**Background**

Makers of coating and etching tools need a roughing pump for load locks and process chambers. Oil vapour spoils their wafers, so they ask for a dry vacuum pump: water-cooled, in its own closed cabinet, standing beside the tool in the clean room.

**Goals**

- Pump at least 900 L/min on 50 Hz, and reach 2 Pa with the inlet shut.
- Keep oil out of the gas path. Take air, nitrogen and water vapour without condensation inside.
- Run round the clock, with two years between overhauls.
- Give the operator a control unit that comes off by hand. Routine checks need no tool; live mains parts must stay shut without one.
- Keep running vibration out of the floor.
- Cost at most 4,500 euros to build, at 1,500 pumps a year.

**Constraints**

- Fit within 900 x 500 x 550 mm, projections included, and weigh at most 160 kg. It is rolled in, levelled, and sometimes lifted by hoist.
- Inlet KF40, from above or from the rear as the customer chooses; exhaust KF25, facing up at the rear (ISO 2861).
- Water through two Rc1/4 ports, at most 4 L/min at up to 4 bar. Nitrogen through a 1/4 inch compression port, at most 15 standard L/min at the working setting. Extraction through a 50 mm duct hose.
- Supply 200 V three-phase, 50 or 60 Hz, on a 15 A circuit.
- The customer's bellows and valve hang up to 5 kg on the rear inlet.
- Room at 15 to 30 °C.
- We machine, grind, weld, cut and fold sheet, and assemble. Our suppliers offer iron, aluminium and investment casting, forging, extrusion, stamping, gear cutting, spinning, plastics and rubber moulding, printed prototypes, windings, circuit boards, heat treatment and coatings.

The designer's answer:

**From 900 L/min to a rotor**

A two-pole motor on 50 Hz turns at about 2,900 rpm. If a quarter of the gas slips back, 900 L/min needs 900 / 2,900 / 0.75 = 0.41 L a turn. Three-lobe rotors 112 mm across at 80 mm centres leave about 4,470 mm² free round each, so a stage 50 mm wide sweeps 2 x 4,470 x 50 = 0.45 L, or 1,300 L/min.

One such stage against the atmosphere would take 0.45 L x 100 kPa / 2π = 7.2 N m all the time, about 2.2 kW turned into heat. If the last of several stages is 16 mm wide, it takes 2.3 N m. I use five: 50, 27, 21, 18 and 16 mm.

The other load cases are an 18 N m peak from the motor, a casing near 100 °C, water at 4 bar, exhaust gas at 1 bar, 5 kg on the rear inlet, and lifting 149 kg.

**Layouts weighed**

| Choice | Taken | Alternative | Why it loses |
|---|---|---|---|
| Compression | Roots, no contact | Scroll at 1,450 rpm | Needs 0.62 L a turn before losses; its tip seals rub in the gas |
| Casing | Split along the shafts | Stacked rings | Ten separate rotor sections to key and phase |
| Casing metal | Ductile iron | Aluminium | Outgrows iron rotors (below) |
| Motor | Canned, on the rotor's shaft | Flange motor and coupling | About 330 mm long against 172; the pump would be some 970 mm long |
| Speed | Straight from the mains | Inverter | Costs more, and the speed is already enough |

**Keeping the rotors apart**

After nickel plating, the gaps are 0.10 mm at the tips, 0.18 between lobes and 0.08 at the lobes' gear-side faces. Stage one ends 213 mm from the fixed bearings. An aluminium casing 80 K warmer than at assembly would outgrow iron rotors there by 213 x 80 x 11e-6 = 0.19 mm, and the faces would touch. With iron throughout, only the rotors' extra heat counts. They grow toward the motor, so the gap on that side rises to 0.20 mm before plating in stage one.

Each rotor is one casting with its shaft. Ground gears of module 2 with 40 teeth match the 80 mm centres. Strength is no issue: 18 N m at 40 mm radius is 450 N, about 65 MPa at the tooth roots against some 430 allowed. Accuracy is, so backlash is 0.08 mm, within the lobe gap. The driven gear turns on a hub until the lobe gaps are equal, and is then clamped.

Hybrid 6205 bearings are fixed at the gears and sprung at the motor. A lip seal and a ring of purge nitrogen stand between each bearing and the gas.

**A motor with no shaft seal to the air**

A can 71.8 mm across, with a 0.4 mm wall, parts the motor's rotor from its winding. Under 1 bar from outside it buckles at about 2.6 E (t/D)^2.5 / (L/D) = 0.6 MPa. Alloy 625 conducts badly, which limits eddy currents. The rotor runs 0.4 mm inside the can.

**Water, nitrogen and vapour**

Water runs through the motor frame, a finned cooler between the stages, and the gear end plate. If all 2.2 kW went into 3.5 L/min, it would warm by 9 K. The casing stays hot, against condensation; the cooler's fins may not: at 30 °C vapour condenses above 42 mbar. Their temperature has to be worked out, and raised with less water if need be.

Two 0.6 mm jets give the gear-end seals and the last stage about 5.4 L/min each at 1 bar. The seals beside the suction get only a bleed, since more would spoil the ultimate pressure.

**Floating the pump in a closed cabinet**

The pump stands on four rubber mounts. PFA hoses and long loops of steel tube follow its movement. Two eyes on posts lift it by its bearing plates; the base then hangs on the rubber, and two loose bolts catch it if a bond fails.

Push latches hold the side panels and the top. With them pulled, the top can be raised enough to lift a side panel off its pegs; before it comes right off, the eye bolts and the inlet clamp must be removed. The front panel is screwed to the base's lugs and to the switchgear cover, so the mains bay stays shut when the sides are off. The casing, near 100 °C, could then be touched, so behind each side panel a 1.2 mm guard is screwed to the front and rear panels, one 12 mm from the casing, the other 23 mm from the silencer. Pressed with 50 N in the middle, a flat sheet would bend 38 mm and touch them; 9 mm lips along both long edges cut that to about 5 mm, 3 in the lips and 2 in the sheet between them. One guard has a slot 8 mm wide before the oil sight glass, the other a 50 mm hole through which fingers reach the ballast valve. The eye bolts are tightened with a bar, so that the top can't be taken off by hand. Under each guard a 12 mm gap lets the side panel off its pegs, and the silencer is 39 mm from it. ISO 13857 asks 100 mm behind such a gap and 850 behind the 50 mm hole, so the silencer and the casing, which is also too near, need lagging, which isn't in the model yet. Whether a finger can still touch a hot part under, over or through a guard, the guards' own temperature and the pump's room to sway have to be tested.

**Materials and processes**

At 1,500 a year I avoid press tools for the cabinet, but patterns, dies and moulds pay where shape is complex.

| Pieces | Material | Process and what it asks |
|---|---|---|
| Casing halves, bearing plates | Ductile iron GJS-600 | Sand cast: 1.5° draft, 2.5 mm stock; bored |
| Rotors | Ductile iron GJS-600 | Cast, milled, ground between centres |
| Gears | 16MnCr5 | Hobbed, hardened, ground |
| Gear cover, motor adapter | Cast iron GJL-300 | Sand cast, milled |
| Motor frame | Aluminium A356 | Gravity die-cast round its water coil |
| Motor cores | M400-50A | Stamped, interlocked, ground |
| Rotor cage | A356 | Cast through the core; 13 mm end rings offset its poorer conduction |
| Can | Alloy 625, 316L | Rolled, welded, ground |
| Gas pipes, flanges | Stainless 304 | Sawn, bent, cut or turned, then welded |
| Interstage cooler | Stainless 304 | Investment cast, gun-drilled |
| Base; panels, guards | S235, 10 mm; DC01, 1.2 mm | Laser-cut, panels folded; powder-coated |
| Purge manifold | Aluminium 6061-T6 | Drilled from bar |
| Pendant shells | ABS | Moulded, 2 mm walls |

Bearings, O-rings, lip seals, castors, feet, mounts, fittings, sensors, nitrogen valves and switchgear are bought.

**Order of assembly**

1. Weld the lugs to the base; fit castors, feet, ports and nitrogen parts.
2. Ream the casing, plates and adapter together for dowels. Lay in the rotors and close the casing.
3. Fit plates, seals and bearings; time the gears and close their cover.
4. Fit adapter, motor rotor and can, then slide on the wound frame.
5. Add cooler, water tubes and exhaust; lower the pump onto the base.
6. Fit purge tubes, inlet, wired chassis, end panels, guards, side panels and top; tighten the eye bolts with a bar, then fit the pendant.

**Check against the brief**

| Target | Verdict |
|---|---|
| 900 L/min | To be tested; 69% of the swept 1,300 must arrive |
| 2 Pa | To be tested; designed for 1 Pa |
| No oil in the gas, no condensation | Oil lies behind seals and purge; to be tested |
| Two years between overhauls | To be tested |
| Control unit, access | Met: thumb screw and latches by hand, mains bay by tool |
| Vibration | To be tested |
| 900 x 500 x 550 mm | Met: 812 long, about 440 with castor pedals swung out, 478 on raised feet |
| 160 kg | Not shown: the estimate of 149 kg leaves only 7%; to be weighed |
| Rolling, levelling, hoist | Castors are rated 60 kg and eyes 220 kg each; the lift is to be tested |
| Room at 15 to 30 °C | To be tested |
| Ports, duct | Met: KF40, KF25, Rc1/4, 1/4 inch and a 50.8 mm stub, placed as asked |
| 4 L/min of water, 4 bar | Planned at 3.5, but the 6 mm bores pass 4 at about 1 bar: a flow regulator must be added; pressure drop and tightness to be tested |
| 15 L/min of nitrogen | Met at the 1 bar setting: 10.8 |
| 15 A | About 9.7 A estimated; to be worked out for 60 Hz, at about 3,500 rpm, and tested, with starting |
| 5 kg on the rear inlet | Met by the pipe alone: with the load's centre 100 mm beyond the flange it sees 49 N x 455 mm / 2,450 mm³ = 9 MPa, against a yield of about 200. The stay is to be tested: its foot yields at about 76 N, and if the pipe hinged at the pump it would carry 49 N x 416 / 226 = 90 N. Its share must be worked out, or the foot made 4 mm thick, not 3 |
| 4,500 euros | Not costed; served by the mains motor, one-piece rotors, A356 cage and cabinet without press tools |

Weak spots that stay open:

- With every tolerance at its worst, the tip gap is used up. Each pump is therefore turned by hand and run warm before it leaves; one that touches needs other rotors.
- At its rated 7.2 N m the motor is estimated to run at 2,800 rpm, not 2,900; 72% of the sweep must then arrive.
- The regulator reaches 2 bar, where the jets would pass about 16 L/min; its knob needs a stop.
- The gear cover stands 3.4 mm from the rear duct blank's screws. These are M4 x 5 and must be no longer: an M4 x 8 would leave 0.4 mm. If the pump sways by 3.4 mm, the blank needs flatter fasteners.

design.py (build123d, millimetres) builds the pieces and their assembly, and ends with product, the parts list, where each made piece names the folder of its shop programs. Its other words: bodies: what moves as one, the first standing still; joins: how the copies of a body hold; joints: a tree, each at 0 in the pose drawn; stops: copies that meet at the end of a range; couples: gears, screws, belts and cables; springs: their two ends; order: each copy with the way it comes from, and how far; show: about six seconds of the product at work; yearly: how many are made in a year; spec: the ratings, loads, sizes and flows of such a product; drives: what moves each axis; tools: tool points with their payload; harnesses: wires and cables with their ends, holds and runs, cut to length; fills: oil, gas, sand, potting or vacuum in a vessel, not drawn; tolerances: datums, sizes and fits that matter, by piece. Part 1 of 6:

FILE: design.py
"""Five-stage Roots dry vacuum pump with a canned motor, in its ducted cabinet."""
import math

from build123d import *


X, Y, Z = Vector(1, 0, 0), Vector(0, 1, 0), Vector(0, 0, 1)
ORIGIN, BOTH, CUT = (0, 0, 0), (-1, 1), Mode.SUBTRACT

# ---- Standard sizes
CLEAR = {3: 3.4, 4: 4.5, 5: 5.5, 6: 6.6, 8: 9}  # clearance holes
COARSE = {3: 0.5, 4: 0.7, 5: 0.8, 6: 1, 8: 1.25, 10: 1.5, 12: 1.75}
TAP_DRILL = {3: 2.5, 4: 3.3, 5: 4.2, 6: 5, 8: 6.8, 10: 8.5, 12: 10.2}
PIPE_8, PIPE_8_PITCH, PIPE_8_CORE, PIPE_4, PIPE_4_PITCH = 9.73, 0.907, 8.8, 13.16, 1.337  # R1/8 and R1/4 pipe threads
PORT_THREAD, PORT_DEPTH = 7, 10  # a fitting's thread, and the port that takes it
STRAIGHT_SEAT, ELBOW_RISE, ELBOW_SEAT, TUBE_GRIP = 12, 8, 13, 10  # where a tube bottoms in a compression fitting
LONG_RISE = 14  # of an elbow on a wide face, so that a spanner gets round its nut
CORD, GROOVE_W, GROOVE_H = 3, 4, 2.3  # static seals, squeezed 23%
CLINCH_HOLE = 5.4
EDGE_BREAK, SHORT_EDGE = 0.3, 50  # cut edges that a hand meets are broken
KF40, KF25 = (55, 41.2), (40, 26.2)  # ISO 2861: rim and recess
KF_RIM, KF_RECESS, KF_WEB, KF_SLOPE = 3, 2.5, 3.9, math.tan(math.radians(15))
DOWEL_D, DOWEL_L, DOWEL_PRESS, DOWEL_SLIP = 8, 20, 7.98, 8.02
KEY_W, KEY_SUNK, KEYWAY_H = 6, 3.5, 2.8  # DIN 6885
LOCK_WASHER = {5: (9, 5.3, 0.6), 6: (10, 6.4, 0.7), 8: (13, 8.4, 0.8)}  # serrated: outside, bore, thickness
WEDGE_WASHER = (13.5, 8.7, 2.5)  # DIN 25201
STAR_WASHER = (10, 5.3, 0.6)  # DIN 6797
LARGE_WASHER = (28, 9, 3)  # ISO 7094

# ---- Base and cabinet
LENGTH, WIDTH, TOP_Z = 705, 400, 412
SHEET, HEM_W = 1.2, 6.6
RIM_Z = TOP_Z - 3 * SHEET  # the cover's hem lies on the panels here
BASE_L, BASE_W, BASE_T, BASE_Z = 698, 392, 10, 70
DECK_Z, END_X = BASE_Z + BASE_T, BASE_L / 2
EDGE_Z, EDGE_THREAD_L = BASE_Z + BASE_T / 2, 10  # screws in the base plate's edge
PORT_BAY = (311, (-82, 69))  # cut-outs in the base: where they begin, and across
TAIL_BAY = (232, (37, 69))
LUG, LUG_T, LUG_H = 45, 4, 14
LUG_SCREW_X, LUG_SCREW_Y, LUG_SCREW_Z = 322, 161, DECK_Z + LUG_H / 2
SKIRT_TOP, SKIRT_SCREW_X = 100, (-47, 334)
PEG_X, PEG_Y, PEG_D, PEG_KNURL = 240, 188, 4, 4.2
END_W, PANEL_FLANGE, PANEL_RETURN = 382, 22, 8
HEAT_GUARD_L, HEAT_GUARD_Z, HEAT_GUARD_LIP = 692, (SKIRT_TOP + 12, 401), (666, 9)  # the side panel's lower flange passes under it, lifted off the pegs
HEAT_GUARD_SCREW_X, HEAT_GUARD_SCREW_Z, REACH_HOLE, SIGHT_SLOT = 341.5, (140, 370), 50, (8, 24)
LATCH_HOLE, LATCH_CLEAR = 6, 7
SIDE_LATCH, END_LATCH = (130, 190), (340, 171)
CASTOR_X, CASTOR_Y, CASTOR_BOLTS, CASTOR_TRAIL, WHEEL_D = 287, 155, 48, 20, 50
CASTOR_POSES = ((152, 180), (0, 180), (10, 0), (0, 180))  # swivel, and the pedal's side
FOOT_X, FOOT_Y, FOOT_D, FOOT_THREAD, FOOT_PITCH, FOOT_STUD, LOCK_NUT_H = 193, 141, 50, 12, 1.75, (28, 88), 6
FOOT_RAISE = 360 * (BASE_Z - LOCK_NUT_H - FOOT_STUD[0]) / FOOT_PITCH  # degrees, until the lock nut is at the end of the thread
FOOT_JACK = 360 * 5 / FOOT_PITCH  # degrees the other way, until the castors hang 5 clear of the floor

# ---- Ports and openings
INLET_X, INLET_Y, INLET_TOP, INLET_REAR, INLET_HOLE = 296, -130, 443.5, 386, 61
REAR_PORT_Z = 273  # rear inlet and second duct opening
VENT_X, VENT_Y, VENT_D, VENT_H, VENT_FLANGE, VENT_PCD = 296, 130, 50.8, 61, 95, 75
EYE_X, EYE_TURN, EYE_SEAT, EYE_HOLE = (15, 296), (90, -10), 418, 38
WINDOW_Y, WINDOW_Z = (-177, -114.5), (120, 228.5)
GAUGE_Y, GAUGE_Z, GAUGE_HOLE, KNOB_Z = -143.5, 199, 49, 147
PORT_PLATE_W, PORT_PLATE_T, PORT_PLATE_Z, PORT_NOTCH_Z, PORT_SCREW_Y = 190, 2, 37, 86.5, -89
PORT_RETURN = 12  # stiffens the plate's lower edge
TAB, TAB_SCREW = (25, 20, 3), (END_X - 15, 82)  # holds the port plate's other end
WATER_Y, WATER_Z, SOCKET_D, SOCKET_L = (-60, -20), 73.5, 19, 23  # inlet, outlet
GAS_Y, GAS_Z, GAS_X = 7, 62, 333
EXHAUST_X, EXHAUST_Y, EXHAUST_Z, EXHAUST_TOP = 415, 53, 67, 132
CABLE_X, CABLE_Y, CABLE_D, CABLE_NOTCH, GROMMET_HOLE = -340, -138, 6.5, 10, 9
SWITCH_SLOT = ((-21, -6), (215, 325))  # its ends
CLAMP_TURN, CLAMP_R, CLAMP_PIVOT, CLAMP_SEAT, WING_TURN = 183, 29.5, Vector(38.5, -9, 0), 19, 35
DIAL_AT, POINTER_TURN = 24, 195
SOCKET_X = END_X + PORT_PLATE_T + 1
WATER_X = SOCKET_X - SOCKET_L - ELBOW_RISE

# ---- Pump block, about the line midway between its shafts
PUMP_Y, PUMP_Z = 55, 240
CENTRES, BORE_D, LOBES = 80, 112, 3
# Running gaps, before both faces are plated. At the tips, the limits of lobes, bores, dowels and seats take 0.048 (root sum of squares), and 40 K in the rotor 0.025
TIP_GAP, LOBE_GAP, END_GAP, NECK_GAP, PLATING = 0.12, 0.2, 0.1, 0.11, 0.01
GROWTH = (0.1, 0.08, 0.06, 0.04, 0.02)  # more gap toward the motor: the hot rotors grow away from their fixed bearings
SHAFT_Y = (-CENTRES / 2, CENTRES / 2)  # drive, driven
STAGE_W, PARTITION, TRANSFER = (50, 27, 21, 18, 16), 6, 10
CASING_X = (36, 272)
STAGES = [(x := CASING_X[0] + sum(STAGE_W[:i]) + i * (2 * PARTITION + TRANSFER), x + w) for i, w in enumerate(STAGE_W)]
TRANSFERS = [(end + PARTITION, end + PARTITION + TRANSFER) for _, end in STAGES[:-1]]
WALLS = [sum(span) / 2 for span in (*TRANSFERS, (STAGES[-1][1], CASING_X[1]))]  # the middles of the partitions and of the end wall
HALF_W, HALF_H, CORNER_R, BARREL_R, RIB_R, SPINE = 124, 88, 24, 66, 72, 44
SPLIT_FLANGE, END_FLANGE, RIB_W, CHEST_W, CHEST_LUG = 16, 18, 10, 40, 18
STOCK, CAST_DRAFT, CAST_R, SPOT = 2.5, 1.5, 3, 1.5  # sand castings: machining stock, draft, inside radius, depth of spot faces
PORT_HALF, GALLERY_HALF, GALLERY_LAP, GALLERY_Z, FIRST_PORT_X = 16, 20, 1, 62, 50
PORTS = [(max(a + STOCK, FIRST_PORT_X), b - STOCK) for a, b in STAGES]
GALLERY_SPANS = {1: [(slot[0], port[1]) for slot, port in zip(TRANSFERS, PORTS[1:])], -1: [(port[0], slot[1]) for slot, port in zip(TRANSFERS, PORTS)]}  # above, below
END_SEAL_R = 64  # centre line of the O-rings
GASKET_SEAT, GASKET_R, GASKET_T, GASKET_SUNK, GASKET_PLAY = (224, 58), 12, 2, 1.6, 0.5  # squeezed 20% when its cover meets the casing
SPLIT_BOLT_X, SPLIT_BOLT_Y = range(72, 237, 41), 114
SPLIT_DOWELS = ((92, -SPLIT_BOLT_Y), (216, SPLIT_BOLT_Y))
COVER_BOLT_X, COVER_BOLT_Y, COVER_T, COOLER_T = range(42, 267, 56), 37, 10, 22
PLATE_T, PLATE_SINK = 35, 9
PLATE_X = (CASING_X[0] - PLATE_T, CASING_X[1] + PLATE_T)  # outer faces: motor end, gear end
PLATE_PATTERN = [(a * y, b * z) for y, z in ((84, 72), (112, 38)) for a in BOTH for b in BOTH]
PLATE_BOLTS = (PLATE_PATTERN, PLATE_PATTERN[1:])  # at the gear end the exhaust passage takes one screw's place
PLATE_DOWELS = ((-114, -18), (114, -18))
RING_R, RING_FLANGE_R = 74, 82  # screws and flanges of gear cover and motor adapter
RING_BOLTS = [(s * (CENTRES / 2 + RING_R * math.cos(math.radians(a))), RING_R * math.sin(math.radians(a))) for s in BOTH for a in range(-90, 91, 45)]
ADAPTER_DOWELS = ((0, -75), (112, 18))
NECK_BORE, NECK_L, JOURNAL_D, STUB_D, SPACER_D = 32, 5, 25, 22, 32
NECK_D = NECK_BORE - 2 * NECK_GAP  # the necks throttle the gas between the stages
TIGHT, EASY = 0.01, -0.02  # on the shafts' diameters: k5 and g6
SLEEVE_D, PURGE_D, SEAL_D, SEAL_AT, SEAL_W = 30, 38, 47, 10, 7
BEARING_D, BEARING_W, SHIM_T, BEARING_NIP = 52, 15, 0.5, 0.04  # 6205
WAVES, WAVE_T, WAVE_H, WAVE_PRESS = 3, 0.6, 2.4, 0.3  # nested behind each floating bearing: 300 N toward the gears, against 100 N of gas thrust
BEARING_AT, PURGE_AT = PLATE_T - BEARING_W, (NECK_L + SEAL_AT) / 2
PLATE_BORES = ((NECK_BORE, 0), (PURGE_D, NECK_L), (SEAL_D, SEAL_AT), (BEARING_D, BEARING_AT - SHIM_T))  # each with its distance from the casing
LEAD_IN, PURGE_BORE, PURGE_STEP, SLEEVE_L, SHAFT_THREAD_L, CENTRE_D = 0.6, 4, (6, 48), BEARING_AT - SHIM_T - NECK_L, 20, 10
RETAINER_T, RETAINER_SINK, RETAINER_SCREWS = 4, 11.2, [(y, s * 33) for y in SHAFT_Y for s in BOTH]
OIL_WAY_Z, OIL_WAY, OIL_WAY_DEPTH = 12, (48, 8), 17.5  # leads oil in behind both fixed bearings
RETAINER_R, FUNNEL = 42, (52, 16)  # a notch in the retainer gathers what the slinger throws: its mouth and throat
MODULE, TEETH, BACKLASH, GEAR_HUB, GEAR_W, GEAR_KEY_L = 2, 40, 0.08, 5, 14, 14
PRESSURE_ANGLE = math.radians(20)
BASE_CIRCLE_R = CENTRES / 2 * math.cos(PRESSURE_ANGLE)
HALF_TOOTH = (math.pi * MODULE - BACKLASH) / (2 * CENTRES) + math.tan(PRESSURE_ANGLE) - PRESSURE_ANGLE  # as an angle on the base circle
GEAR_L, GEAR_FILLET, KEYWAY_R = GEAR_HUB + GEAR_W, 1, 0.5  # hardened gears have round inside corners
GEAR_END = PLATE_X[1] + GEAR_L
SLINGER_D, SLINGER_T, CAP_D, CAP_T = 110, 1.5, 33, 4
DRIVEN_L = GEAR_L + 1  # the slinger on the driven gear runs clear of the drive gear
HUB_FLANGE_D, HUB_FACE, HUB_SPIGOT, HUB_PCD, HUB_L, GEAR_RECESS = 62, 12, 40, 52, DRIVEN_L + SLINGER_T, 64
GEAR_COVER_L, GEAR_FLANGE, GEAR_WALL, GEAR_ROOM_R, OIL_PLUG_AT, OIL_BOSS, OIL_LEVEL = 36, 10, 5, 60, 22, 72, -36
LEG_Y, LEG_W, MOUNT_D, MOUNT_H, MOUNT_PLATE, MOUNT_STUD, MOUNT_THREAD_L = (-90, 58), 40, 40, 40, 2, 23, 8
LEG_X = (CASING_X[0] - PLATE_T / 2, CASING_X[1] + PLATE_T / 2)
LEG_Z, CLIP_PAD_Z = DECK_Z + MOUNT_H - PUMP_Z, -97
# Lifted by the eye bolts, the base hangs on the mounts; two bolts that pass it freely catch it if a bond fails
CATCH_Y, CATCH_D, CATCH_L, CATCH_HOLE, CATCH_GAP, CATCH_SEAT = -52, 10, 100, 15, 3, 20
SUCTION_X, BALLAST_X, PROBE_AT = 70, sum(TRANSFERS[-1]) / 2, (182, -COVER_BOLT_Y)  # openings in the gallery cover; the probe's lies outside the gasket
SUCTION_D, PROBE_THREAD_L, PLUG_D, PLUG_SEAT, PLUG_PITCH = 2 * PORT_HALF, 8, 12, 18, 1.5
SIGHT_Y, SIGHT_D, SIGHT_SEAT, SIGHT_THREAD_L, SIGHT_DEPTH = 99, 14, 20, 8, 22  # the oil level is read with the far side panel lifted off
FIN_Y, FIN_T, FIN_H, FIN_WELL = (-12, 0, 12), 3, 12, 34
FIN_SPANS = [(port[0] + 4, slot[1] - 4) for port, slot in zip(PORTS[1:], TRANSFERS[1:])]
WATER_BORE, WATER_WAYS = 11.8, (((CASING_X[1], 0, -COOLER_T / 2), -X, CASING_X[1] - SUCTION_X + 8), ((SUCTION_X, SPINE, -COOLER_T / 2), -Y, SPINE))
# Water crosses the gear end plate under the bearings and comes back over them; it takes the last stage's heat before that reaches seals, bearings, oil and mounts
JACKET_BORE, JACKET_X, JACKET_Y, JACKET_Z, JACKET_PORT_L = 8, CASING_X[1] + 11, 98, 58, 13
JACKET_WAYS = (*[((JACKET_X, -HALF_W, s * JACKET_Z), Y, HALF_W + JACKET_Y + 5, (PIPE_4, PIPE_4_PITCH, WATER_BORE)) for s in BOTH],
               ((JACKET_X, JACKET_Y, HALF_H), -Z, HALF_H + JACKET_Z + 5, (PIPE_8, PIPE_8_PITCH, PIPE_8_CORE)))  # mouth, way, depth and port
POST_L, POST_FLATS, POST_STUD, POST_RELIEF, POST_THREAD_L = EYE_SEAT - PUMP_Z - HALF_H, 19, 20, (9.4, 4), 26

# ---- Canned motor, from its flange along the drive shaft
ADAPTER_T, SPIGOT_H, ADAPTER_SEAT, ADAPTER_SINK, MOTOR_THREAD_L, CAN_THREAD_L = 20, 3, 13, 7, 13, 9
ADAPTER_BORES = (*[(BEARING_D + 0.5, WAVE_H + (WAVES - 1) * WAVE_T, y) for y in SHAFT_Y], (SPACER_D + 1, ADAPTER_T + SPIGOT_H + 1, SHAFT_Y[0]), (CAP_D + 5, 12, SHAFT_Y[1]))
MOTOR_X = PLATE_X[0] - ADAPTER_T
FRAME_D, FRAME_L, FRAME_FLANGE, FRAME_BOLTS, LID_T, LID_PCD = 172, 166, 10, 138, 6, 150
FRAME_PARTING, FRAME_ROOT, FRAME_SEAT_R, FRAME_NECK, LID_THREAD_L, DIE_DRAFT = 12, 3, 89.5, 124, 13, 2
STATOR_D, STATOR_BORE, STACK_AT, STACK_L, SLOTS, OVERHANG = 130, 72.2, 36, 100, 24, 22
SPIGOT_D, STATOR_SHRINK = STATOR_D - 0.05, 0.1  # the stator goes into the heated frame
SLOT_ENDS, WINDING_R = ((47, 8), (40.2, 6.2)), (37.5, 58)  # a slot's round ends, as radius and width; the teeth are 4.3 wide
SLOT_MOUTH = ((35, 2.2), (38, 3.2))  # widens into the slot, so that the resin in it is keyed and can't work out against the can
SLOT_COAT, SLOT_PLAY = 0.2, 0.3  # between iron and winding, a side: the epoxy insulation, and room to draw the coils in
CONDUCTORS, STRANDS, WIRE_D, VOLTS = 28, 2, 0.85, 200  # in a slot; star-connected
ARMATURE_D, BARS, END_RING_R, END_RING_T = 70.2, 18, (17.5, 34.5), 13
BAR_ENDS = ((31.3, 6.2), (22.7, 3.2))  # a bar's round ends, as radius and width; the teeth between the bars are parallel
CAN_D, CAN_WALL, CAN_L, CAN_END_T, CAN_FLANGE_T, CAN_PCD, CAN_SEAL = 71.8, 0.4, 152, 1.5, 4, 95, 78
CAN_PILOT_D, CAN_PILOT_H, CAN_NECK_D, CAN_NECK_L = 105, 2, 74, 7.5  # a recess in the adapter's spigot centres the can
CAN_STOCK, CAN_FOOT_L, POTTING_LEAD = 0.1, 10, (76, 7)  # the welded can is ground above its foot; a cone in the potting leads it into the stator
CAN_FOOT_D = CAN_D + 2 * CAN_STOCK
CAN_FLANGE_D, CAN_AT = CAN_PILOT_D - 0.05, SPIGOT_H - CAN_PILOT_H
COIL_R, COIL_AT, COIL_PITCH, COIL_TURNS = 75, 42, 26, 3.5
LEADS_AT, MOTOR_EARTH_AT = (-12, 47), (-45, -30)
PROTECTOR, PROTECTOR_AT = (9, 4), (32, 35)  # the winding's thermostat
GLANDS = ((16, LEADS_AT), (12, PROTECTOR_AT))

# ---- Inlet and exhaust pipes
INLET_D, INLET_WALL, INLET_BEND, INLET_ELBOW, INLET_SEAL, KF40_NECK = 42.4, 2, 85, 32, 48, 20
RISER_Z, TEE_HOLE, SADDLE_AT, FOOT_FLANGE_T, STAY_W, STAY_T = 245, 36, 9, 8, 18, 3
STAY_SCREW, DISC_T = Vector(INLET_X - 14, -100, HALF_H), 2
COVER_TOP = PUMP_Z + HALF_H + COVER_T
INLET_BORE, RISER_L, STUB_END = INLET_D - 2 * INLET_WALL, INLET_TOP - KF40_NECK - RISER_Z, INLET_REAR - KF40_NECK - INLET_X
BRANCH_Z = COVER_TOP + FOOT_FLANGE_T + INLET_ELBOW
BRANCH_PATH = [(-SADDLE_AT, 0, 0), (SUCTION_X - INLET_X, 0, 0), (SUCTION_X - INLET_X, PUMP_Y - INLET_ELBOW - INLET_Y, 0)]
OUTLET_X, OUTLET_Z, OUTLET_D, VALVE_BOLTS = 252, -72, 18, 56
VALVE_D, VALVE_L, VALVE_FLANGE, VALVE_FLOOR, SEAT_L, SEAT_BORE, BALL_D, BALL_LIFT, VALVE_SEAL = 30, 61, 8, 58, 23, 16, 20, 6, 28
VALVE_BORE, SEAT_D, SEAT_COLLAR, SEAT_COLLAR_T, VALVE_WINDOW, VALVE_WINDOW_AT = BALL_D + 1.5, 22.5, 25, 3, 16, 33  # the hot ball swells by 0.4
SEAT_SEAL, SEAT_GROOVE_D, SEAT_GROOVE_W, SEAT_GROOVE_AT = (19, 2), 19.3, 2.7, 9  # squeezed 20%
SEAT_OUTSIDE = [(d / 2 - 0.04, z) for d, zs in ((SEAT_D, (SEAT_L, SEAT_COLLAR_T)), (SEAT_COLLAR, (SEAT_COLLAR_T, 0))) for z in zs]
BALL_AT = SEAT_L + math.sqrt(BALL_D**2 - SEAT_BORE**2) / 2
SPRING_D, SPRING_WIRE, SPRING_COILS, SPRING_FREE = 11, 0.8, 8, 22
SPRING_AT = BALL_AT + math.sqrt(BALL_D**2 - (SPRING_D - 2 * SPRING_WIRE) ** 2) / 2
SILENCER_X, SILENCER_Y, SILENCER_Z, SILENCER_D, SILENCER_WALL, SILENCER_L = 17, -130, PUMP_Z + OUTLET_Z, 76.2, 1.5, 260
BAFFLE_X, TRANSMITTER_X, BOSS_D = (110, 170), 205, 22
ARM_W, ARM_T, ARM_Z, ARM_EYE, WELD_STUD_L = 24, 4, 142, 12, 30  # the silencer's stud is set 2 either way in the arm's eye
ARM_SCREWS = [(y, ARM_Z) for y in (-47, -23)]
TAIL_D, TAIL_WALL, TAIL_BEND, TAIL_X, TAIL_Z, SPOUT_L = 25.4, 1.5, 50, 60, 97, 14
TAIL_BORE, TAIL_ELBOW = TAIL_D - 2 * TAIL_WALL, TAIL_D
TAIL_STAY_X, TAIL_STAY_W, TAIL_STAY_BOLTS, TAIL_STAY_REACH, TAIL_STRAP = 182, 36, 20, 29, (16, 1.5, 20)  # the strap: wide, thick, to its screw
KF25_NECK = EXHAUST_TOP - EXHAUST_Z - TAIL_ELBOW
SHELL_HOLES = ((VALVE_D, OUTLET_X, Y), (TAIL_D, TAIL_X, -Z), (BOSS_D, TRANSMITTER_X, Z))
TAIL_FLANGE, TAIL_FLANGE_BOLTS, TAIL_SEAL, TAIL_FLANGE_PLAY = (64, 38, 8), 48, 26, 6  # the silencer and its valve come off the tail pipe here
TAIL_JOINT_Y = SILENCER_Y + TAIL_ELBOW + TAIL_FLANGE[2]
TAIL_PATH = [(TAIL_X, TAIL_JOINT_Y + TAIL_FLANGE[2], TAIL_Z), (TAIL_X, EXHAUST_Y, TAIL_Z), (235, EXHAUST_Y, TAIL_Z), (310, EXHAUST_Y, EXHAUST_Z),
             (EXHAUST_X - TAIL_ELBOW, EXHAUST_Y, EXHAUST_Z)]

# ---- Water and nitrogen
WATER_TUBE, WATER_HOSE, GAS_TUBE = (8, 1, 16), (8, 1, 24), (6, 1, 12)  # outside, wall, bend radius
RUN_Z, CLIP_RISE, FLOW_SENSOR_X, FLOW_SENSOR_HALF = 122, 12, -55, 30
COOLER_Z = PUMP_Z - HALF_H - COOLER_T / 2
COIL_IN = Vector(MOTOR_X - COIL_AT - COIL_TURNS * COIL_PITCH, PUMP_Y + SHAFT_Y[0] - COIL_R, RUN_Z)
COIL_OUT = Vector(MOTOR_X - COIL_AT, PUMP_Y + SHAFT_Y[0] + COIL_R, RUN_Z)
COIL_TAIL = PUMP_Z - RUN_Z - ELBOW_SEAT
BRACKET_T, BRACKET_SCREWS, REGULATOR_W, REGULATOR_NECK, TEE_W = 3, ((315, -116), (315, -98)), 36, 12, 15
MANIFOLD_X, MANIFOLD_Y, MANIFOLD = -170, -110, (135, 36, 32)
FEED_H, RAIL_H, SOLENOID_AT, OUTLETS_AT, MANIFOLD_SCREWS = 22, 8, 22, (60, 90, 120), ((6, 12), (129, -12))
GAS_SENSOR_L, GAS_CHECK_L, HAND_VALVE_SEAT, HANDLE_T, JET_L = 50, 28, 36, 8, 5
JET_BORE, BLEED_SCCM = 0.6, 2  # at 1 bar, ballast and gear-end seals take 5.4 standard L/min each; the seals beside the suction only a bleed
JET_CORE, JET_SEAT, CAVITY_THREAD, CAVITY = 3.3, 2, (12, 7), (11, 16)
GALLERIES = (((0, 0, FEED_H), X, SOLENOID_AT), ((MANIFOLD[0], 0, RAIL_H), -X, MANIFOLD[0] - SOLENOID_AT + 4))  # mouth, way, depth
HANDLE_AT, WATER_SOCKET, GAS_SOCKET = Vector(0, -8, 18), Vector(-30, -6, 19), Vector(32, 0, 35)
FEED_X = MANIFOLD_X - GAS_SENSOR_L - GAS_CHECK_L - LONG_RISE
PURGE_X, PURGE_Y = (CASING_X[0] - PURGE_AT, CASING_X[1] + PURGE_AT), PUMP_Y - HALF_W - LONG_RISE

# ---- Electrics
CHASSIS_X, CHASSIS_Y, CHASSIS_TOP, CHASSIS_T, CHASSIS_LOW = -242, (1, 180), 398, 2, 86
GUARD_TOP, GUARD_DEPTH, GUARD_LIP, GUARD_SIDE_SCREWS, GUARD_LIP_SCREW = 401, 104, 18, [(-255, z) for z in (130, 350)], (20, 391)
GUARD_TAB, GUARD_TAB_SCREWS = (8, 172), [(y, GUARD_LIP_SCREW[1]) for y in (40, 160)]  # hold the front panel's top
GUARD_SLOT, GUARD_SLOT_X, GUARD_SLOT_Z = (40, 3), range(-328, -270, 8), (200, 360)
CHASSIS_FLANGE, CHASSIS_FOOT_W, CHASSIS_FOOT_L = 106, 60, 24
CHASSIS_SCREWS = [*[(-226, y) for y in (25, 95, 165)], (-316, -13)]
RAIL_Y, RAIL_Z, RAIL_L, RAIL_SCREWS, RAIL_DEPTH = 90, 195, 170, 140, 7.5
BREAKER_Y, BREAKER_Z, BREAKER_W, BREAKER_STAND, BREAKER_RAIL_SCREWS, STAND_SCREWS = 80, 325, 53.4, 33.5, 36, 80
STAND_W, LEVER_AT = 56, 65  # the breaker lever's axis, from the rail
CONTACTOR_Y, OVERLOAD_Y, SUPPLY_Y, FUSES_Y, FUSE_W, END_STOP_Y = 80, 35, 151, 118, 8.2, (9.5, 106, 130, 171.5)
CONTACTOR, OVERLOAD, SUPPLY = (45, 77, 72, 45, 95, 3), (45, 70, 60, 40, 80, 3), (35, 90, 32, 45, 55, 2)  # wide, high, shoulder, nose, deep, poles
MAIN_SWITCH, FUSES = (BREAKER_W, 85, 44, 45, 68, 3), (2 * FUSE_W, 58, 36, 44, 55, 2)
ENTRY_BACK, CONTROL_ENTRY, CONTROL_PITCH, MOTOR_AMPS, SUPPLY_AMPS = 14, 18, 7, 9.4, 0.3
LEADS_Y, LEADS_Z = 27, 315  # where the motor's leads pass the chassis
STOP_AT, POWER_AT, SIGNAL_AT, SOCKET_BACK, CONTACTS_L = (155, 325), (122, 122), (-60, 130), 18, 42
CONTROL_GROMMET, RING_T, STUD_L = (-285, 374), 0.8, 12
EARTH_STUDS, MOTOR_STUD, PANEL_STUD = ((140, 104), (164, 104)), (60, 115), (165, 150)
TIE_MOUNT, TIE_RISE, SENSOR_RUN_Y, SENSOR_RUN_X = 19, 5, -80, (-270, -195, -115)
MAINS_PLUG, STOP_PLUG = (-336, 122, 270), (-282, 150, 285)  # the front panel's leads part from the chassis's here
PANEL_TIES, CHASSIS_TIES, FLANGE_TIE = ((122, 215), (122, 335), (-80, 335)), ((35, 266), (110, 266)), (-285, 310)
BOARD_X, BOARD_Z, BOARD, BOARD_HOLES, BOARD_T, STANDOFF_L = -301, 270, (90, 160), (76, 146), 1.6, 10
BOARD_Y = CHASSIS_Y[0] + CHASSIS_T - STANDOFF_L
DIP_AT, DIP_W, ROTARY_AT, TOGGLE_AT = 12, 10.8, -9, -27
REST_AT, REST_HOLE = (BOARD_X - 32, BOARD_Z + ROTARY_AT), 4  # bears the board behind its switches

# ---- Pendant
PENDANT, PENDANT_Y, PENDANT_Z, PENDANT_SPLIT, PENDANT_WALL, PENDANT_R, PENDANT_BEVEL = (184, 97, 22), -97, 349, 11, 2, 8, 20
OVERLAY = (170, 82, 0.3)
FRONT_FLOOR, WINDOW_T, ROOT_R, KEY_STEM = 2.5, 0.5, 0.5, 15
KEYS, KEY_SIZE, KEY_RISE, KEY_SLOPE = [(u, -14.5) for u in (-38.5, -17, 12, 36.5, 58)], 15, 0.6, 32
LAMPS, LAMP, LAMP_WINDOW, BUZZER_HOLE = [(u, v) for u in (-66.5, 31) for v in (20, 12.5, 5)], (4, 2), (4.5, 2.5), 4
DISPLAY_AT, DISPLAY_VIEW, BUZZER_AT, GROMMET_AT = (-14, 13.5), (62, 15.5), (58, 12.5), -10
WINDOW_PANE = [size + 3.8 for size in DISPLAY_VIEW]
PENDANT_BOARD, PENDANT_BOSSES, PENDANT_BOARD_Z, PENDANT_SINK, LIP_T, LIP_H = (156, 76), (144, 66), 5.5, 3, 0.95, 1.5
BOARD_RIB, BOARD_RIB_AT, DISPLAY_HOLES, DISPLAY_RISE, DISPLAY_PIN = (140, 1.2), -22, (75, 31), 3.7, (-32, 15.5)
HANGER_W, HANGER_T, HANGER_REACH, THUMB_X = 40, 1.5, 31, -341
HANGER_SCREWS, INSERT_D, INSERT_L = ((-12, 15), (12, 15)), 4, 4
BUMPERS = ((-55, -25), (55, -25))  # bear on the front panel when a key is pressed
PENDANT_X = -LENGTH / 2 - 2
GRIP_Z, GRIP_T, GRIP_REACH = 380, 1.2, 11  # the cable's clip, behind the pendant
GRIP_X = -END_X + GRIP_T + CABLE_D / 2
# The pendant's spare cable lies coiled on the top cover: x, y and height over it
CABLE_COIL = ((-351, -128, 13), (-353, -105, 19), (-345, -70, 11), (-333, -35, 5), (-309, 21, 4), (-268, 35, 4), (-224, 16, 4), (-209, -17, 4),
              (-219, -54, 4), (-257, -70, 4), (-300, -65, 6), (-327, -44, 15), (-326, -10, 22), (-308, 28, 17), (-270, 48, 12), (-219, 26, 11),
              (-197, -18, 11), (-204, -63, 9), (-242, -81, 5), (-293, -90, 5), (-327, -85, 13), (-351, -62, 22), (-360, -29, 18), (-364, 0, -4),
              (-366, 24, -31), (-366, 25, -58), (-365.5, 7, -72))

# ---- Centre lines of the water and nitrogen tubes
# The pump moves on its mounts: water reaches it by PFA hoses, nitrogen by tall loops of steel tube
WATER_FEED = [(WATER_X, WATER_Y[0], WATER_Z + ELBOW_SEAT), (WATER_X, WATER_Y[0], RUN_Z), (230, -84, RUN_Z), (140, WATER_Y[0], RUN_Z),
              (FLOW_SENSOR_X + FLOW_SENSOR_HALF, WATER_Y[0], RUN_Z)]
WATER_CROSS = [COIL_OUT + Y * ELBOW_SEAT, (COIL_OUT.X, 150, RUN_Z), (SUCTION_X, 150, COOLER_Z), (SUCTION_X, PUMP_Y + SPINE + STRAIGHT_SEAT, COOLER_Z)]
JACKET_IN, JACKET_OUT = (Vector(JACKET_X + ELBOW_SEAT, PURGE_Y, PUMP_Z + s * JACKET_Z) for s in BOTH)
JACKET_RUN_X, JACKET_SLANT, RETURN_X = 323, 20, 338
WATER_JACKET = [(CASING_X[1] + STRAIGHT_SEAT, PUMP_Y, COOLER_Z), (JACKET_RUN_X, PUMP_Y, COOLER_Z), (JACKET_RUN_X, PURGE_Y + JACKET_SLANT, COOLER_Z),
                (JACKET_RUN_X, PURGE_Y, JACKET_IN.Z), JACKET_IN]
WATER_RETURN = [JACKET_OUT, (RETURN_X, PURGE_Y, JACKET_OUT.Z), (RETURN_X, PURGE_Y, 200), (RETURN_X, WATER_Y[1], 145), (WATER_X, WATER_Y[1], 116),
                (WATER_X, WATER_Y[1], WATER_Z + ELBOW_SEAT)]
SUPPLY_Z, FEED_Y, BALLAST_Y, BALLAST_Z, PURGE_Z, LOOP_X, LOOP_Z = KNOB_Z - REGULATOR_W / 2 - LONG_RISE, -182, 95, 380, 276, -12, 395
TAPS = [Vector(MANIFOLD_X + x, MANIFOLD_Y, DECK_Z + MANIFOLD[2]) for x in OUTLETS_AT]
BRANCHES, PURGE_JOG = [port + Z * GAS_CHECK_L for port in TAPS], PURGE_Y - MANIFOLD_Y  # each branch begins on a check valve of its own
GAS_SUPPLY = [(GAS_X, GAS_Y, GAS_Z + ELBOW_SEAT), (GAS_X, GAS_Y, SUPPLY_Z), (GAS_X, GAUGE_Y + ELBOW_SEAT, SUPPLY_Z)]
GAS_FEED = [(GAS_X, GAUGE_Y - ELBOW_SEAT, GAUGE_Z), (GAS_X, FEED_Y, GAUGE_Z), (FEED_X, FEED_Y, GAUGE_Z), (FEED_X, MANIFOLD_Y, GAUGE_Z),
            (FEED_X, MANIFOLD_Y, DECK_Z + FEED_H + ELBOW_SEAT)]
GAS_BALLAST = [BRANCHES[0] + Z * HAND_VALVE_SEAT, (TAPS[0].X, MANIFOLD_Y, BALLAST_Z), (TAPS[0].X, BALLAST_Y, BALLAST_Z), (BALLAST_X, BALLAST_Y, BALLAST_Z),
               (BALLAST_X, PUMP_Y, BALLAST_Z), (BALLAST_X, PUMP_Y, COVER_TOP + STRAIGHT_SEAT)]
GAS_MOTOR_END = [BRANCHES[1] + Z * STRAIGHT_SEAT, (TAPS[1].X, MANIFOLD_Y, LOOP_Z), (TAPS[1].X + PURGE_JOG, PURGE_Y, LOOP_Z), (PURGE_X[0], PURGE_Y, LOOP_Z),
                 (PURGE_X[0], PURGE_Y, PUMP_Z + ELBOW_SEAT)]
GAS_GEAR_END = [BRANCHES[2] + Z * STRAIGHT_SEAT, (TAPS[2].X, MANIFOLD_Y, LOOP_Z), (LOOP_X, MANIFOLD_Y, LOOP_Z), (LOOP_X, MANIFOLD_Y, PURGE_Z),
                (PURGE_X[1] - PURGE_JOG, MANIFOLD_Y, PURGE_Z), (PURGE_X[1], PURGE_Y, PURGE_Z), (PURGE_X[1], PURGE_Y, PUMP_Z + ELBOW_SEAT)]
FEED_CLIPS, BALLAST_CLIP = [Vector(x, FEED_Y, GAUGE_Z) for x in (-80, 140)], Vector(LEG_X[0], BALLAST_Y, BALLAST_Z)
CLIP_TAB, STRAP_T, TUBE_STAY_W, TUBE_STAY_T, TUBE_STAY_AT, TUBE_STAY_SCREW = 1.6, 1, 20, 2, GAS_TUBE[0] / 2, 19
PURGE_CLIP = Vector(PLATE_X[0] + TUBE_STAY_W / 2, MANIFOLD_Y, PURGE_Z)  # lifts the long purge line's first mode to about 80 Hz, over the rotors' 48 and 58


# ======== Features that many pieces share
def facing(at, way=Z, across=None):
    """The place at a point, with its z along a way."""
    return Location(Plane(origin=at, x_dir=across, z_dir=way))


def about(middle, size):
    return middle - size / 2, middle + size / 2


def row(count, pitch):
    return [pitch * (i - (count - 1) / 2) for i in range(count)]


def corners(x, y):
    return [(a * x, b * y) for a in BOTH for b in BOTH]


def circle_of(d, count, start=45, centre=(0, 0)):
    turns = [math.radians(start + 360 * i / count) for i in range(count)]
    return [(centre[0] + d / 2 * math.cos(a), centre[1] + d / 2 * math.sin(a)) for a in turns]


# ---- Patterns that two pieces share
CASTOR_SCREWS = [(x + u, y + v) for x, y in corners(CASTOR_X, CASTOR_Y) for u, v in corners(CASTOR_BOLTS / 2, CASTOR_BOLTS / 2)]
FEED_STAY_SCREWS = [(clip.X, clip.Y + TUBE_STAY_SCREW) for clip in FEED_CLIPS]
BALLAST_STAY_SCREW = (BALLAST_CLIP.X, BALLAST_Y + TUBE_STAY_SCREW - PUMP_Y, HALF_H)
PURGE_STAY_SCREW = (PURGE_CLIP.X, -HALF_W, PURGE_Z + TUBE_STAY_SCREW - PUMP_Z)
BASE_THREADS = {4: [TAB_SCREW], 5: [*BRACKET_SCREWS, *CHASSIS_SCREWS, *FEED_STAY_SCREWS, *[(MANIFOLD_X + u, MANIFOLD_Y + v) for u, v in MANIFOLD_SCREWS]],
                6: CASTOR_SCREWS, FOOT_THREAD: corners(FOOT_X, FOOT_Y)}
BASE_EDGE_THREADS = [*[((-s * x, s * BASE_W / 2, BASE_T / 2), Y * -s) for s in BOTH for x in SKIRT_SCREW_X], ((END_X, PORT_SCREW_Y, BASE_T / 2), -X)]
AXLE = Vector(-CASTOR_TRAIL, 0, WHEEL_D / 2 - BASE_Z)
MOUNTS = [(x, PUMP_Y + y) for x in LEG_X for y in LEG_Y]
CATCHES = [(x, PUMP_Y + CATCH_Y) for x in LEG_X]
SKIRT_SCREWS = [*[(s * LUG_SCREW_X, LUG_SCREW_Z) for s in BOTH], *[(x, EDGE_Z) for x in SKIRT_SCREW_X]]
LATCHES = [*corners(*SIDE_LATCH), *corners(*END_LATCH)]
VENT_SCREWS = circle_of(VENT_PCD, 4, centre=(VENT_X, VENT_Y))
BLANK_SCREWS = circle_of(VENT_PCD, 4, centre=(VENT_Y, REAR_PORT_Z))
SPLIT_BOLTS = [(x, s * SPLIT_BOLT_Y) for x in SPLIT_BOLT_X for s in BOTH]
COVER_BOLTS = [(x, s * COVER_BOLT_Y) for x in COVER_BOLT_X for s in BOTH]
CORD_Y = about(0, CENTRES + 2 * END_SEAL_R)
GEAR_KEY, MOTOR_KEY = (PLATE_X[1] + 9, GEAR_KEY_L), (MOTOR_X - STACK_AT - STACK_L / 2, 40)  # middle, length
MOTOR_BOLTS, LID_SCREWS, CAN_SCREWS = corners(FRAME_BOLTS / 2, FRAME_BOLTS / 2), circle_of(LID_PCD, 4), circle_of(CAN_PCD, 6, 30)
HUB_SCREWS = circle_of(HUB_PCD, 4)
VALVE_SCREWS = [(0, y) for y in about(0, VALVE_BOLTS)]
TAIL_FLANGE_SCREWS = [(x, 0) for x in about(0, TAIL_FLANGE_BOLTS)]
FOOT_FLANGE_SCREWS = corners(COVER_BOLT_X.step / 2, COVER_BOLT_Y)
TAIL_STAY_SCREWS = [(x, EXHAUST_Y + TAIL_STAY_REACH - PUMP_Y) for x in about(TAIL_STAY_X, TAIL_STAY_BOLTS)]
GUARD_SCREWS = [*[(Vector(x - CHASSIS_X, CHASSIS_Y[1], z), Y) for x, z in GUARD_SIDE_SCREWS], (Vector(CHASSIS_T, *GUARD_LIP_SCREW), X)]
RAIL_FIXINGS = [(y, RAIL_Z) for y in about(RAIL_Y, RAIL_SCREWS)]
STAND_FIXINGS = [(BREAKER_Y, z) for z in about(BREAKER_Z, STAND_SCREWS)]
BOARD_FIXINGS = [(BOARD_X + u, BOARD_Z + v) for u, v in corners(BOARD_HOLES[0] / 2, BOARD_HOLES[1] / 2)]
PENDANT_FIXINGS = corners(PENDANT_BOSSES[0] / 2, PENDANT_BOSSES[1] / 2)
DISPLAY_FIXINGS = [(DISPLAY_AT[0] + u, DISPLAY_AT[1] + v) for u, v in corners(DISPLAY_HOLES[0] / 2, DISPLAY_HOLES[1] / 2)]


def block(xs, ys, zs, r=0, along="z", mode=Mode.ADD):
    """A pad or pocket between limits, its corners rounded about one axis."""
    plane, us, vs, ws = {"x": (Plane.YZ, ys, zs, xs), "y": (Plane.ZX, zs, xs, ys), "z": (Plane.XY, xs, ys, zs)}[along]
    with BuildSketch(plane.offset(min(ws)), mode=Mode.PRIVATE) as outline:
        with Locations((sum(us) / 2, sum(vs) / 2)):
            Rectangle(abs(us[1] - us[0]), abs(vs[1] - vs[0]))
        if r:
            fillet(outline.vertices(), r)
    extrude(outline.sketch, abs(ws[1] - ws[0]), dir=plane.z_dir, mode=mode)


def rod(d, length, places=(ORIGIN,), way=Z, mode=Mode.ADD):
    with Locations(*[facing(p, way) for p in places]):
        Cylinder(d / 2, length, align=(Align.CENTER, Align.CENTER, Align.MIN), mode=mode)


def drill(d, depth, places=(ORIGIN,), way=Z):
    rod(d, depth, places, way, CUT)


def tap(d, depth, places=(ORIGIN,), way=Z):
    """A blind thread, drilled two pitches deeper."""
    drill(d, depth, places, way)
    drill(TAP_DRILL[d], depth + 2 * COARSE[d], places, way)


def ream(d, depth, places=(ORIGIN,), way=Z):
    drill(d, depth, places, way)
    drill(round(d - 0.2, 1), depth + 0.6, places, way)


def machine(holes):
    """Cuts a hole table: kind, diameter, depth, mouths and way."""
    for kind, d, depth, *where in holes:
        {"tap": tap, "ream": ream}.get(kind, drill)(d, depth, *where)


def boss(d, length, places=(ORIGIN,), way=Z, draft=1, mode=Mode.ADD):
    """A moulded or cast boss or hole, of that diameter at its root."""
    with Locations(*[facing(p, way) for p in places]):
        Cone(d / 2, d / 2 - length * math.tan(math.radians(draft)), length, align=(Align.CENTER, Align.CENTER, Align.MIN), mode=mode)


def pad(size, r, length, places=(ORIGIN,), way=Z, draft=1, mode=Mode.ADD):
    """A drafted pad, rib or pocket along z, of that size at its root."""
    for at in places:
        with BuildSketch(Plane(origin=at, x_dir=X, z_dir=way), mode=Mode.PRIVATE) as outline:
            RectangleRounded(*size, r)
        extrude(outline.sketch, length, taper=draft, mode=mode)


def hexagon(flats, length, at=ORIGIN, way=Z, mode=Mode.ADD):
    with BuildSketch(Plane(origin=at, z_dir=way), mode=Mode.PRIVATE) as outline:
        RegularPolygon(flats / 2, 6, major_radius=False)
    extrude(outline.sketch, length, dir=way, mode=mode)


def turned(*points, mode=Mode.ADD):
    """A profile of (radius, z) revolved about z."""
    with BuildSketch(Plane.XZ, mode=Mode.PRIVATE) as profile:
        Polygon(*points, align=None)
    revolve(profile.sketch, Axis.Z, mode=mode)


def flutes(d, count, width, zs):
    """Grip grooves round a knob."""
    drill(width, zs[1] - zs[0], [(x, y, zs[0]) for x, y in circle_of(d + width / 2, count, 180 / count)])


def oval(r, xs, bore=0, mode=Mode.ADD, draft=0):
    """A pad, pocket or groove at one distance round both shafts."""
    with BuildSketch(Plane.YZ.offset(min(xs)), mode=Mode.PRIVATE) as outline:
        SlotCenterToCenter(CENTRES, 2 * r)
        if bore:
            SlotCenterToCenter(CENTRES, 2 * bore, mode=CUT)
    extrude(outline.sketch, abs(xs[1] - xs[0]), dir=X, taper=draft, mode=mode)


def drafted(xs, ys, top, r=0):
    """A pad that rises from a sand mould's parting, its two upper edges along x rounded."""
    lean = (top + STOCK) * math.tan(math.radians(CAST_DRAFT))
    with BuildPart() as lump:
        for plane, (a, b), radius, mode in ((Plane.YZ, ys, r, Mode.ADD), (Plane.XZ, xs, 0, Mode.INTERSECT)):
            with BuildSketch(plane) as view:
                Polygon((a, -STOCK), (b, -STOCK), (b - lean, top), (a + lean, top), align=None)
                if radius:
                    fillet(view.vertices().group_by(Axis.Y)[-1], radius)
            extrude(amount=LENGTH, both=True, mode=mode)
    return lump.part


def sharp_edges(part):
    """Each with the normals of its two faces."""
    normals = {}
    for face in part.faces():
        for edge in face.edges():
            normals.setdefault(edge, []).append(face.normal_at(edge @ 0.5))
    return [(edge, one, other[0]) for edge, (one, *other) in normals.items() if other and one.get_angle(other[0]) > 20]


def inside_corners(part):
    solid = part.solid()
    return ShapeList(edge for edge, one, other in sharp_edges(solid) if solid.is_inside(edge @ 0.5 + (one - other) * 0.05))


def break_edges(part, size, also=()):
    """Outline and openings of a plate or panel, and any further edges. Small holes stay square, as clinch nuts and pegs need them."""
    if size:
        chamfer([edge for edge, *_ in sharp_edges(part) if edge.length > SHORT_EDGE or edge in also], size)


def end_groove(face, way):
    oval(END_SEAL_R + GROOVE_W / 2, (face, face + way * GROOVE_H), END_SEAL_R - GROOVE_W / 2, CUT)


def flange_along(section, start, end, t, edges):
    """A bent section along a panel's edge; both its ends are broken by so much."""
    run = Vector(end) - Vector(start)
    with BuildPart(mode=Mode.PRIVATE) as flange:
        extrude(section, run.length, dir=run.normalized())
        if edges:
            ends = flange.faces().filter_by(Axis(start, run))
            chamfer([edge for edge in ends.edges() if edge.length > 1.1 * t], edges)
    add(flange.part)


def fold(start, end, out, up, leg, t=SHEET, edges=0):
    """A square bend of inside radius t and its flange. start to end is the outer corner; the flat stops 2 t before it."""
    with BuildSketch(Plane(origin=start, x_dir=out, z_dir=out.cross(up)), mode=Mode.PRIVATE) as section:
        with BuildLine():
            CenterArc((-2 * t, 2 * t), 2 * t, 270, 90)
            Polyline((0, 2 * t), (0, leg), (-t, leg), (-t, 2 * t))
            CenterArc((-2 * t, 2 * t), t, 270, 90)
            Line((-2 * t, t), (-2 * t, 0))
        make_face()
    flange_along(section.sketch, start, end, t, edges)


def hem(start, end, out, edges):
    """An open hem under the top cover's edge."""
    r = 1.5 * SHEET
    with BuildSketch(Plane(origin=start, x_dir=out, z_dir=out.cross(-Z)), mode=Mode.PRIVATE) as section:
        with BuildLine():
            CenterArc((-r, r), r, 270, 180)
            Polyline((-r, 2 * r), (-HEM_W, 2 * r), (-HEM_W, 2 * SHEET), (-r, 2 * SHEET))
            CenterArc((-r, r), r - SHEET, 270, 180)
            Line((-r, SHEET), (-r, 0))
        make_face()
    flange_along(section.sketch, start, end, SHEET, edges)


def ring(d, bore, length):
    with BuildPart() as piece:
        rod(d, length)
        if bore:
            drill(bore, length)
    return piece.part

def bent_tube(points, d, wall, radius):
    """A tube through corner points, with its origin at the first."""
    points = [Vector(p) - Vector(points[0]) for p in points]
    with BuildPart() as tube:
        with BuildLine():
            FilletPolyline(*points, radius=radius)
        with BuildSketch(Plane(origin=ORIGIN, z_dir=points[1])):
            Circle(d / 2)
            Circle(d / 2 - wall, mode=CUT)
        sweep()
    return tube.part


# ======== Standard parts
def shank(d, length):
    turned((0, 0), (d / 2, 0), (d / 2, d / 10 - length), (0.4 * d, -length), (0, -length))


def cap_screw(d, length):  # ISO 4762
    head, key = {4: (7, 3), 5: (8.5, 4), 6: (10, 5), 8: (13, 6)}[d]
    with BuildPart() as screw:
        turned((0, 0), (head / 2, 0), (head / 2, 0.9 * d), (head / 2 - d / 10, d), (0, d))
        shank(d, length)
        hexagon(key, 0.55 * d, (0, 0, d), -Z, CUT)
    return screw.part


def hex_bolt(d, length):  # ISO 4017
    flats, head = {5: (8, 3.5), 6: (10, 4), 8: (13, 5.3)}[d]
    with BuildPart() as bolt:
        hexagon(flats, head)
        shank(d, length)
    return bolt.part


def pan_screw(d, length):  # ISO 7045 and 7049
    head, high = {2.9: (5.5, 2.4), 3: (5.6, 2.4), 4: (8, 3.1)}[d]
    with BuildPart() as screw:
        rod(head, high)
        fillet(screw.edges().sort_by(Axis.Z)[-1], 0.6 * high)
        shank(d, length)
        for a, b in ((d, d / 5), (d / 5, d)):
            block(about(0, a), about(0, b), (0.4 * high, high), mode=CUT)
    return screw.part


def nut(d, flats, high):
    with BuildPart() as piece:
        hexagon(flats, high)
        drill(d, high)
    return piece.part


def o_ring(bore, cord=CORD):
    with BuildPart() as seal:
        Torus((bore + cord) / 2, cord / 2)
    return seal.part


def laid_o_ring(outline):
    """An O-ring as it lies in a groove of that outline."""
    path = outline.wire()
    with BuildPart() as seal:
        with BuildSketch(Plane(origin=path @ 0, z_dir=path % 0)):
            Circle(CORD / 2)
        sweep(path=path)
    return seal.part


def parallel_key(length):
    with BuildPart() as key:
        with BuildSketch():
            SlotOverall(length, KEY_W)
        extrude(amount=KEY_W)
        chamfer(key.edges().group_by(Axis.Z)[-1], 0.4)
    return key.part


def make_dowel():
    r = DOWEL_D / 2
    with BuildPart() as pin:
        turned((0, 0), (r - 0.8, 0), (r, 0.8), (r, DOWEL_L - 0.8), (r - 0.8, DOWEL_L), (0, DOWEL_L))
    return pin.part


def make_star_washer():
    d, _, t = STAR_WASHER
    with BuildPart() as washer:
        add(ring(*STAR_WASHER))
        drill(2, t, circle_of(d, 8))
    return washer.part


def make_clinch_nut():
    with BuildPart() as piece:
        turned((2, -0.9), (CLINCH_HOLE / 2, -0.9), (CLINCH_HOLE / 2, 0), (3.95, 0), (3.95, 2), (2, 2))
    return piece.part


def tube_end(d, start, way, seat):
    """The neck, nut and socket of a compression fitting; the tube bottoms at seat."""
    start = Vector(start)
    rod(d + 4, seat, [start], way)
    hexagon(14, TUBE_GRIP + 2, start + way * (seat - 2), way)
    drill(d, TUBE_GRIP, [start + way * seat], way)


def straight_fitting(d, thread, flats):
    with BuildPart() as fitting:
        rod(thread, PORT_THREAD, way=-Z)
        hexagon(flats, 6)
        tube_end(d, ORIGIN, Z, STRAIGHT_SEAT)
        drill(d - 2, PORT_THREAD + STRAIGHT_SEAT, [(0, 0, -PORT_THREAD)])
    return fitting.part


def elbow_fitting(d, thread, rise):
    knee = (0, 0, rise)
    with BuildPart() as fitting:
        rod(thread, PORT_THREAD, way=-Z)
        block((-7, 7), (-7, 7), (0, rise + 7), 2)
        tube_end(d, knee, X, ELBOW_SEAT)
        drill(d - 1.5, PORT_THREAD + rise + d / 2, [(0, 0, -PORT_THREAD)])
        drill(d - 2, ELBOW_SEAT, [knee], X)
    return fitting.part


# ======== Base
def make_base_plate(edges=EDGE_BREAK):
    with BuildPart() as plate:
        block(about(0, BASE_L), about(0, BASE_W), (0, BASE_T), 1)
        for begin, across in (PORT_BAY, TAIL_BAY):
            block((begin, END_X + 10), across, (0, BASE_T), 5, mode=CUT)
        block(about(TAIL_X, TAIL_FLANGE[0] + 2 * TAIL_FLANGE_PLAY), about(TAIL_JOINT_Y, 2 * (TAIL_FLANGE[2] + TAIL_FLANGE_PLAY)), (0, BASE_T), 5, mode=CUT)
        drill(CLEAR[8], BASE_T, MOUNTS)
        drill(CATCH_HOLE, BASE_T, CATCHES)
        for d, places in BASE_THREADS.items():
            drill(d, BASE_T, places)
        for at, way in BASE_EDGE_THREADS:
            drill(4, EDGE_THREAD_L, [at], way)
        break_edges(plate.part, edges, plate.edges().group_by(Axis.Z)[0])
    return plate.part


def make_corner_lug():
    """A length of angle, with its origin on the outer corner at half height; turned over, it serves the other hand."""
    with BuildPart() as lug:
        block((-LUG, 0), (-LUG_T, 0), about(0, LUG_H))
        block((-LUG_T, 0), (-LUG, 0), about(0, LUG_H))
        drill(4, LUG_T, [(LUG_SCREW_X - END_X, 0, 0)], -Y)
        drill(4, LUG_T, [(0, LUG_SCREW_Y - BASE_W / 2, 0)], -X)
    return lug.part


def make_castor_plate():
    with BuildPart() as plate:
        block((-30, 30), (-30, 30), (-2, 0), 5)
        drill(CLEAR[6], 2, corners(CASTOR_BOLTS / 2, CASTOR_BOLTS / 2), -Z)
        turned((0, -2), (15, -2), (18, -6), (4, -6), (4, -12.1), (6, -12.1), (5, -14), (0, -14))  # upper race and king pin
    return plate.part


def make_castor_fork():
    with BuildPart() as fork:
        with BuildSketch(Plane.XZ):
            Polygon((13, -10), (-13, -10), (AXLE.X - 8, AXLE.Z), (AXLE.X + 6, AXLE.Z - 5), (13, -18), align=None)
            with Locations((AXLE.X, AXLE.Z)):
                Circle(8.5)
        extrude(amount=14.5, both=True)
        block((-40, 20), (-12.5, 12.5), (-BASE_Z, -12), mode=CUT)
        turned((0, -6), (18, -6), (20, -9), (20, -12), (0, -12))  # lower race
        drill(8.1, 13, way=-Z)
        rod(6, 36, [AXLE - Y * 18], Y)
        for side in BOTH:
            hexagon(10, 4, AXLE + Y * (17 * side), Y * side)
    return fork.part


def make_castor_wheel():
    with BuildPart() as wheel:
        Cylinder(WHEEL_D / 2, 21)
        fillet(wheel.edges().filter_by(GeomType.CIRCLE), 3)
        for side in BOTH:
            drill(38, 3, [(0, 0, 10.5 * side)], Z * -side)
        Cylinder(8, 24.8)
        Hole(3.05)
    return wheel.part


def make_castor_pedal():
    """A rocker on the axle, whose cam pinches the fork on the wheel."""
    with BuildPart() as pedal:
        with BuildSketch(Plane.XZ.offset(14.6)):
            Polygon((-37, 8), (-37, 4), (-9, -8), (9, -8), (37, 4), (37, 8), align=None)
            Circle(3.05, mode=CUT)
        extrude(amount=2.3)
        for side in BOTH:
            block((18 * side, 37 * side), (-30, -15), (6, 8), 1.5)  # treads
    return pedal.part


def make_foot_stud():
    with BuildPart() as stud:
        rod(FOOT_THREAD, FOOT_STUD[1] - 5, [(0, 0, 5)])
        hexagon(17, 7, (0, 0, 15))
    return stud.part


def make_foot_pad():
    with BuildPart() as pad:
        turned((0, 0), (FOOT_D / 2, 0), (FOOT_D / 2, 5), (FOOT_D / 2 - 3, 8), (12, 15), (FOOT_THREAD / 2, 15), (FOOT_THREAD / 2, 5), (0, 5))
    return pad.part
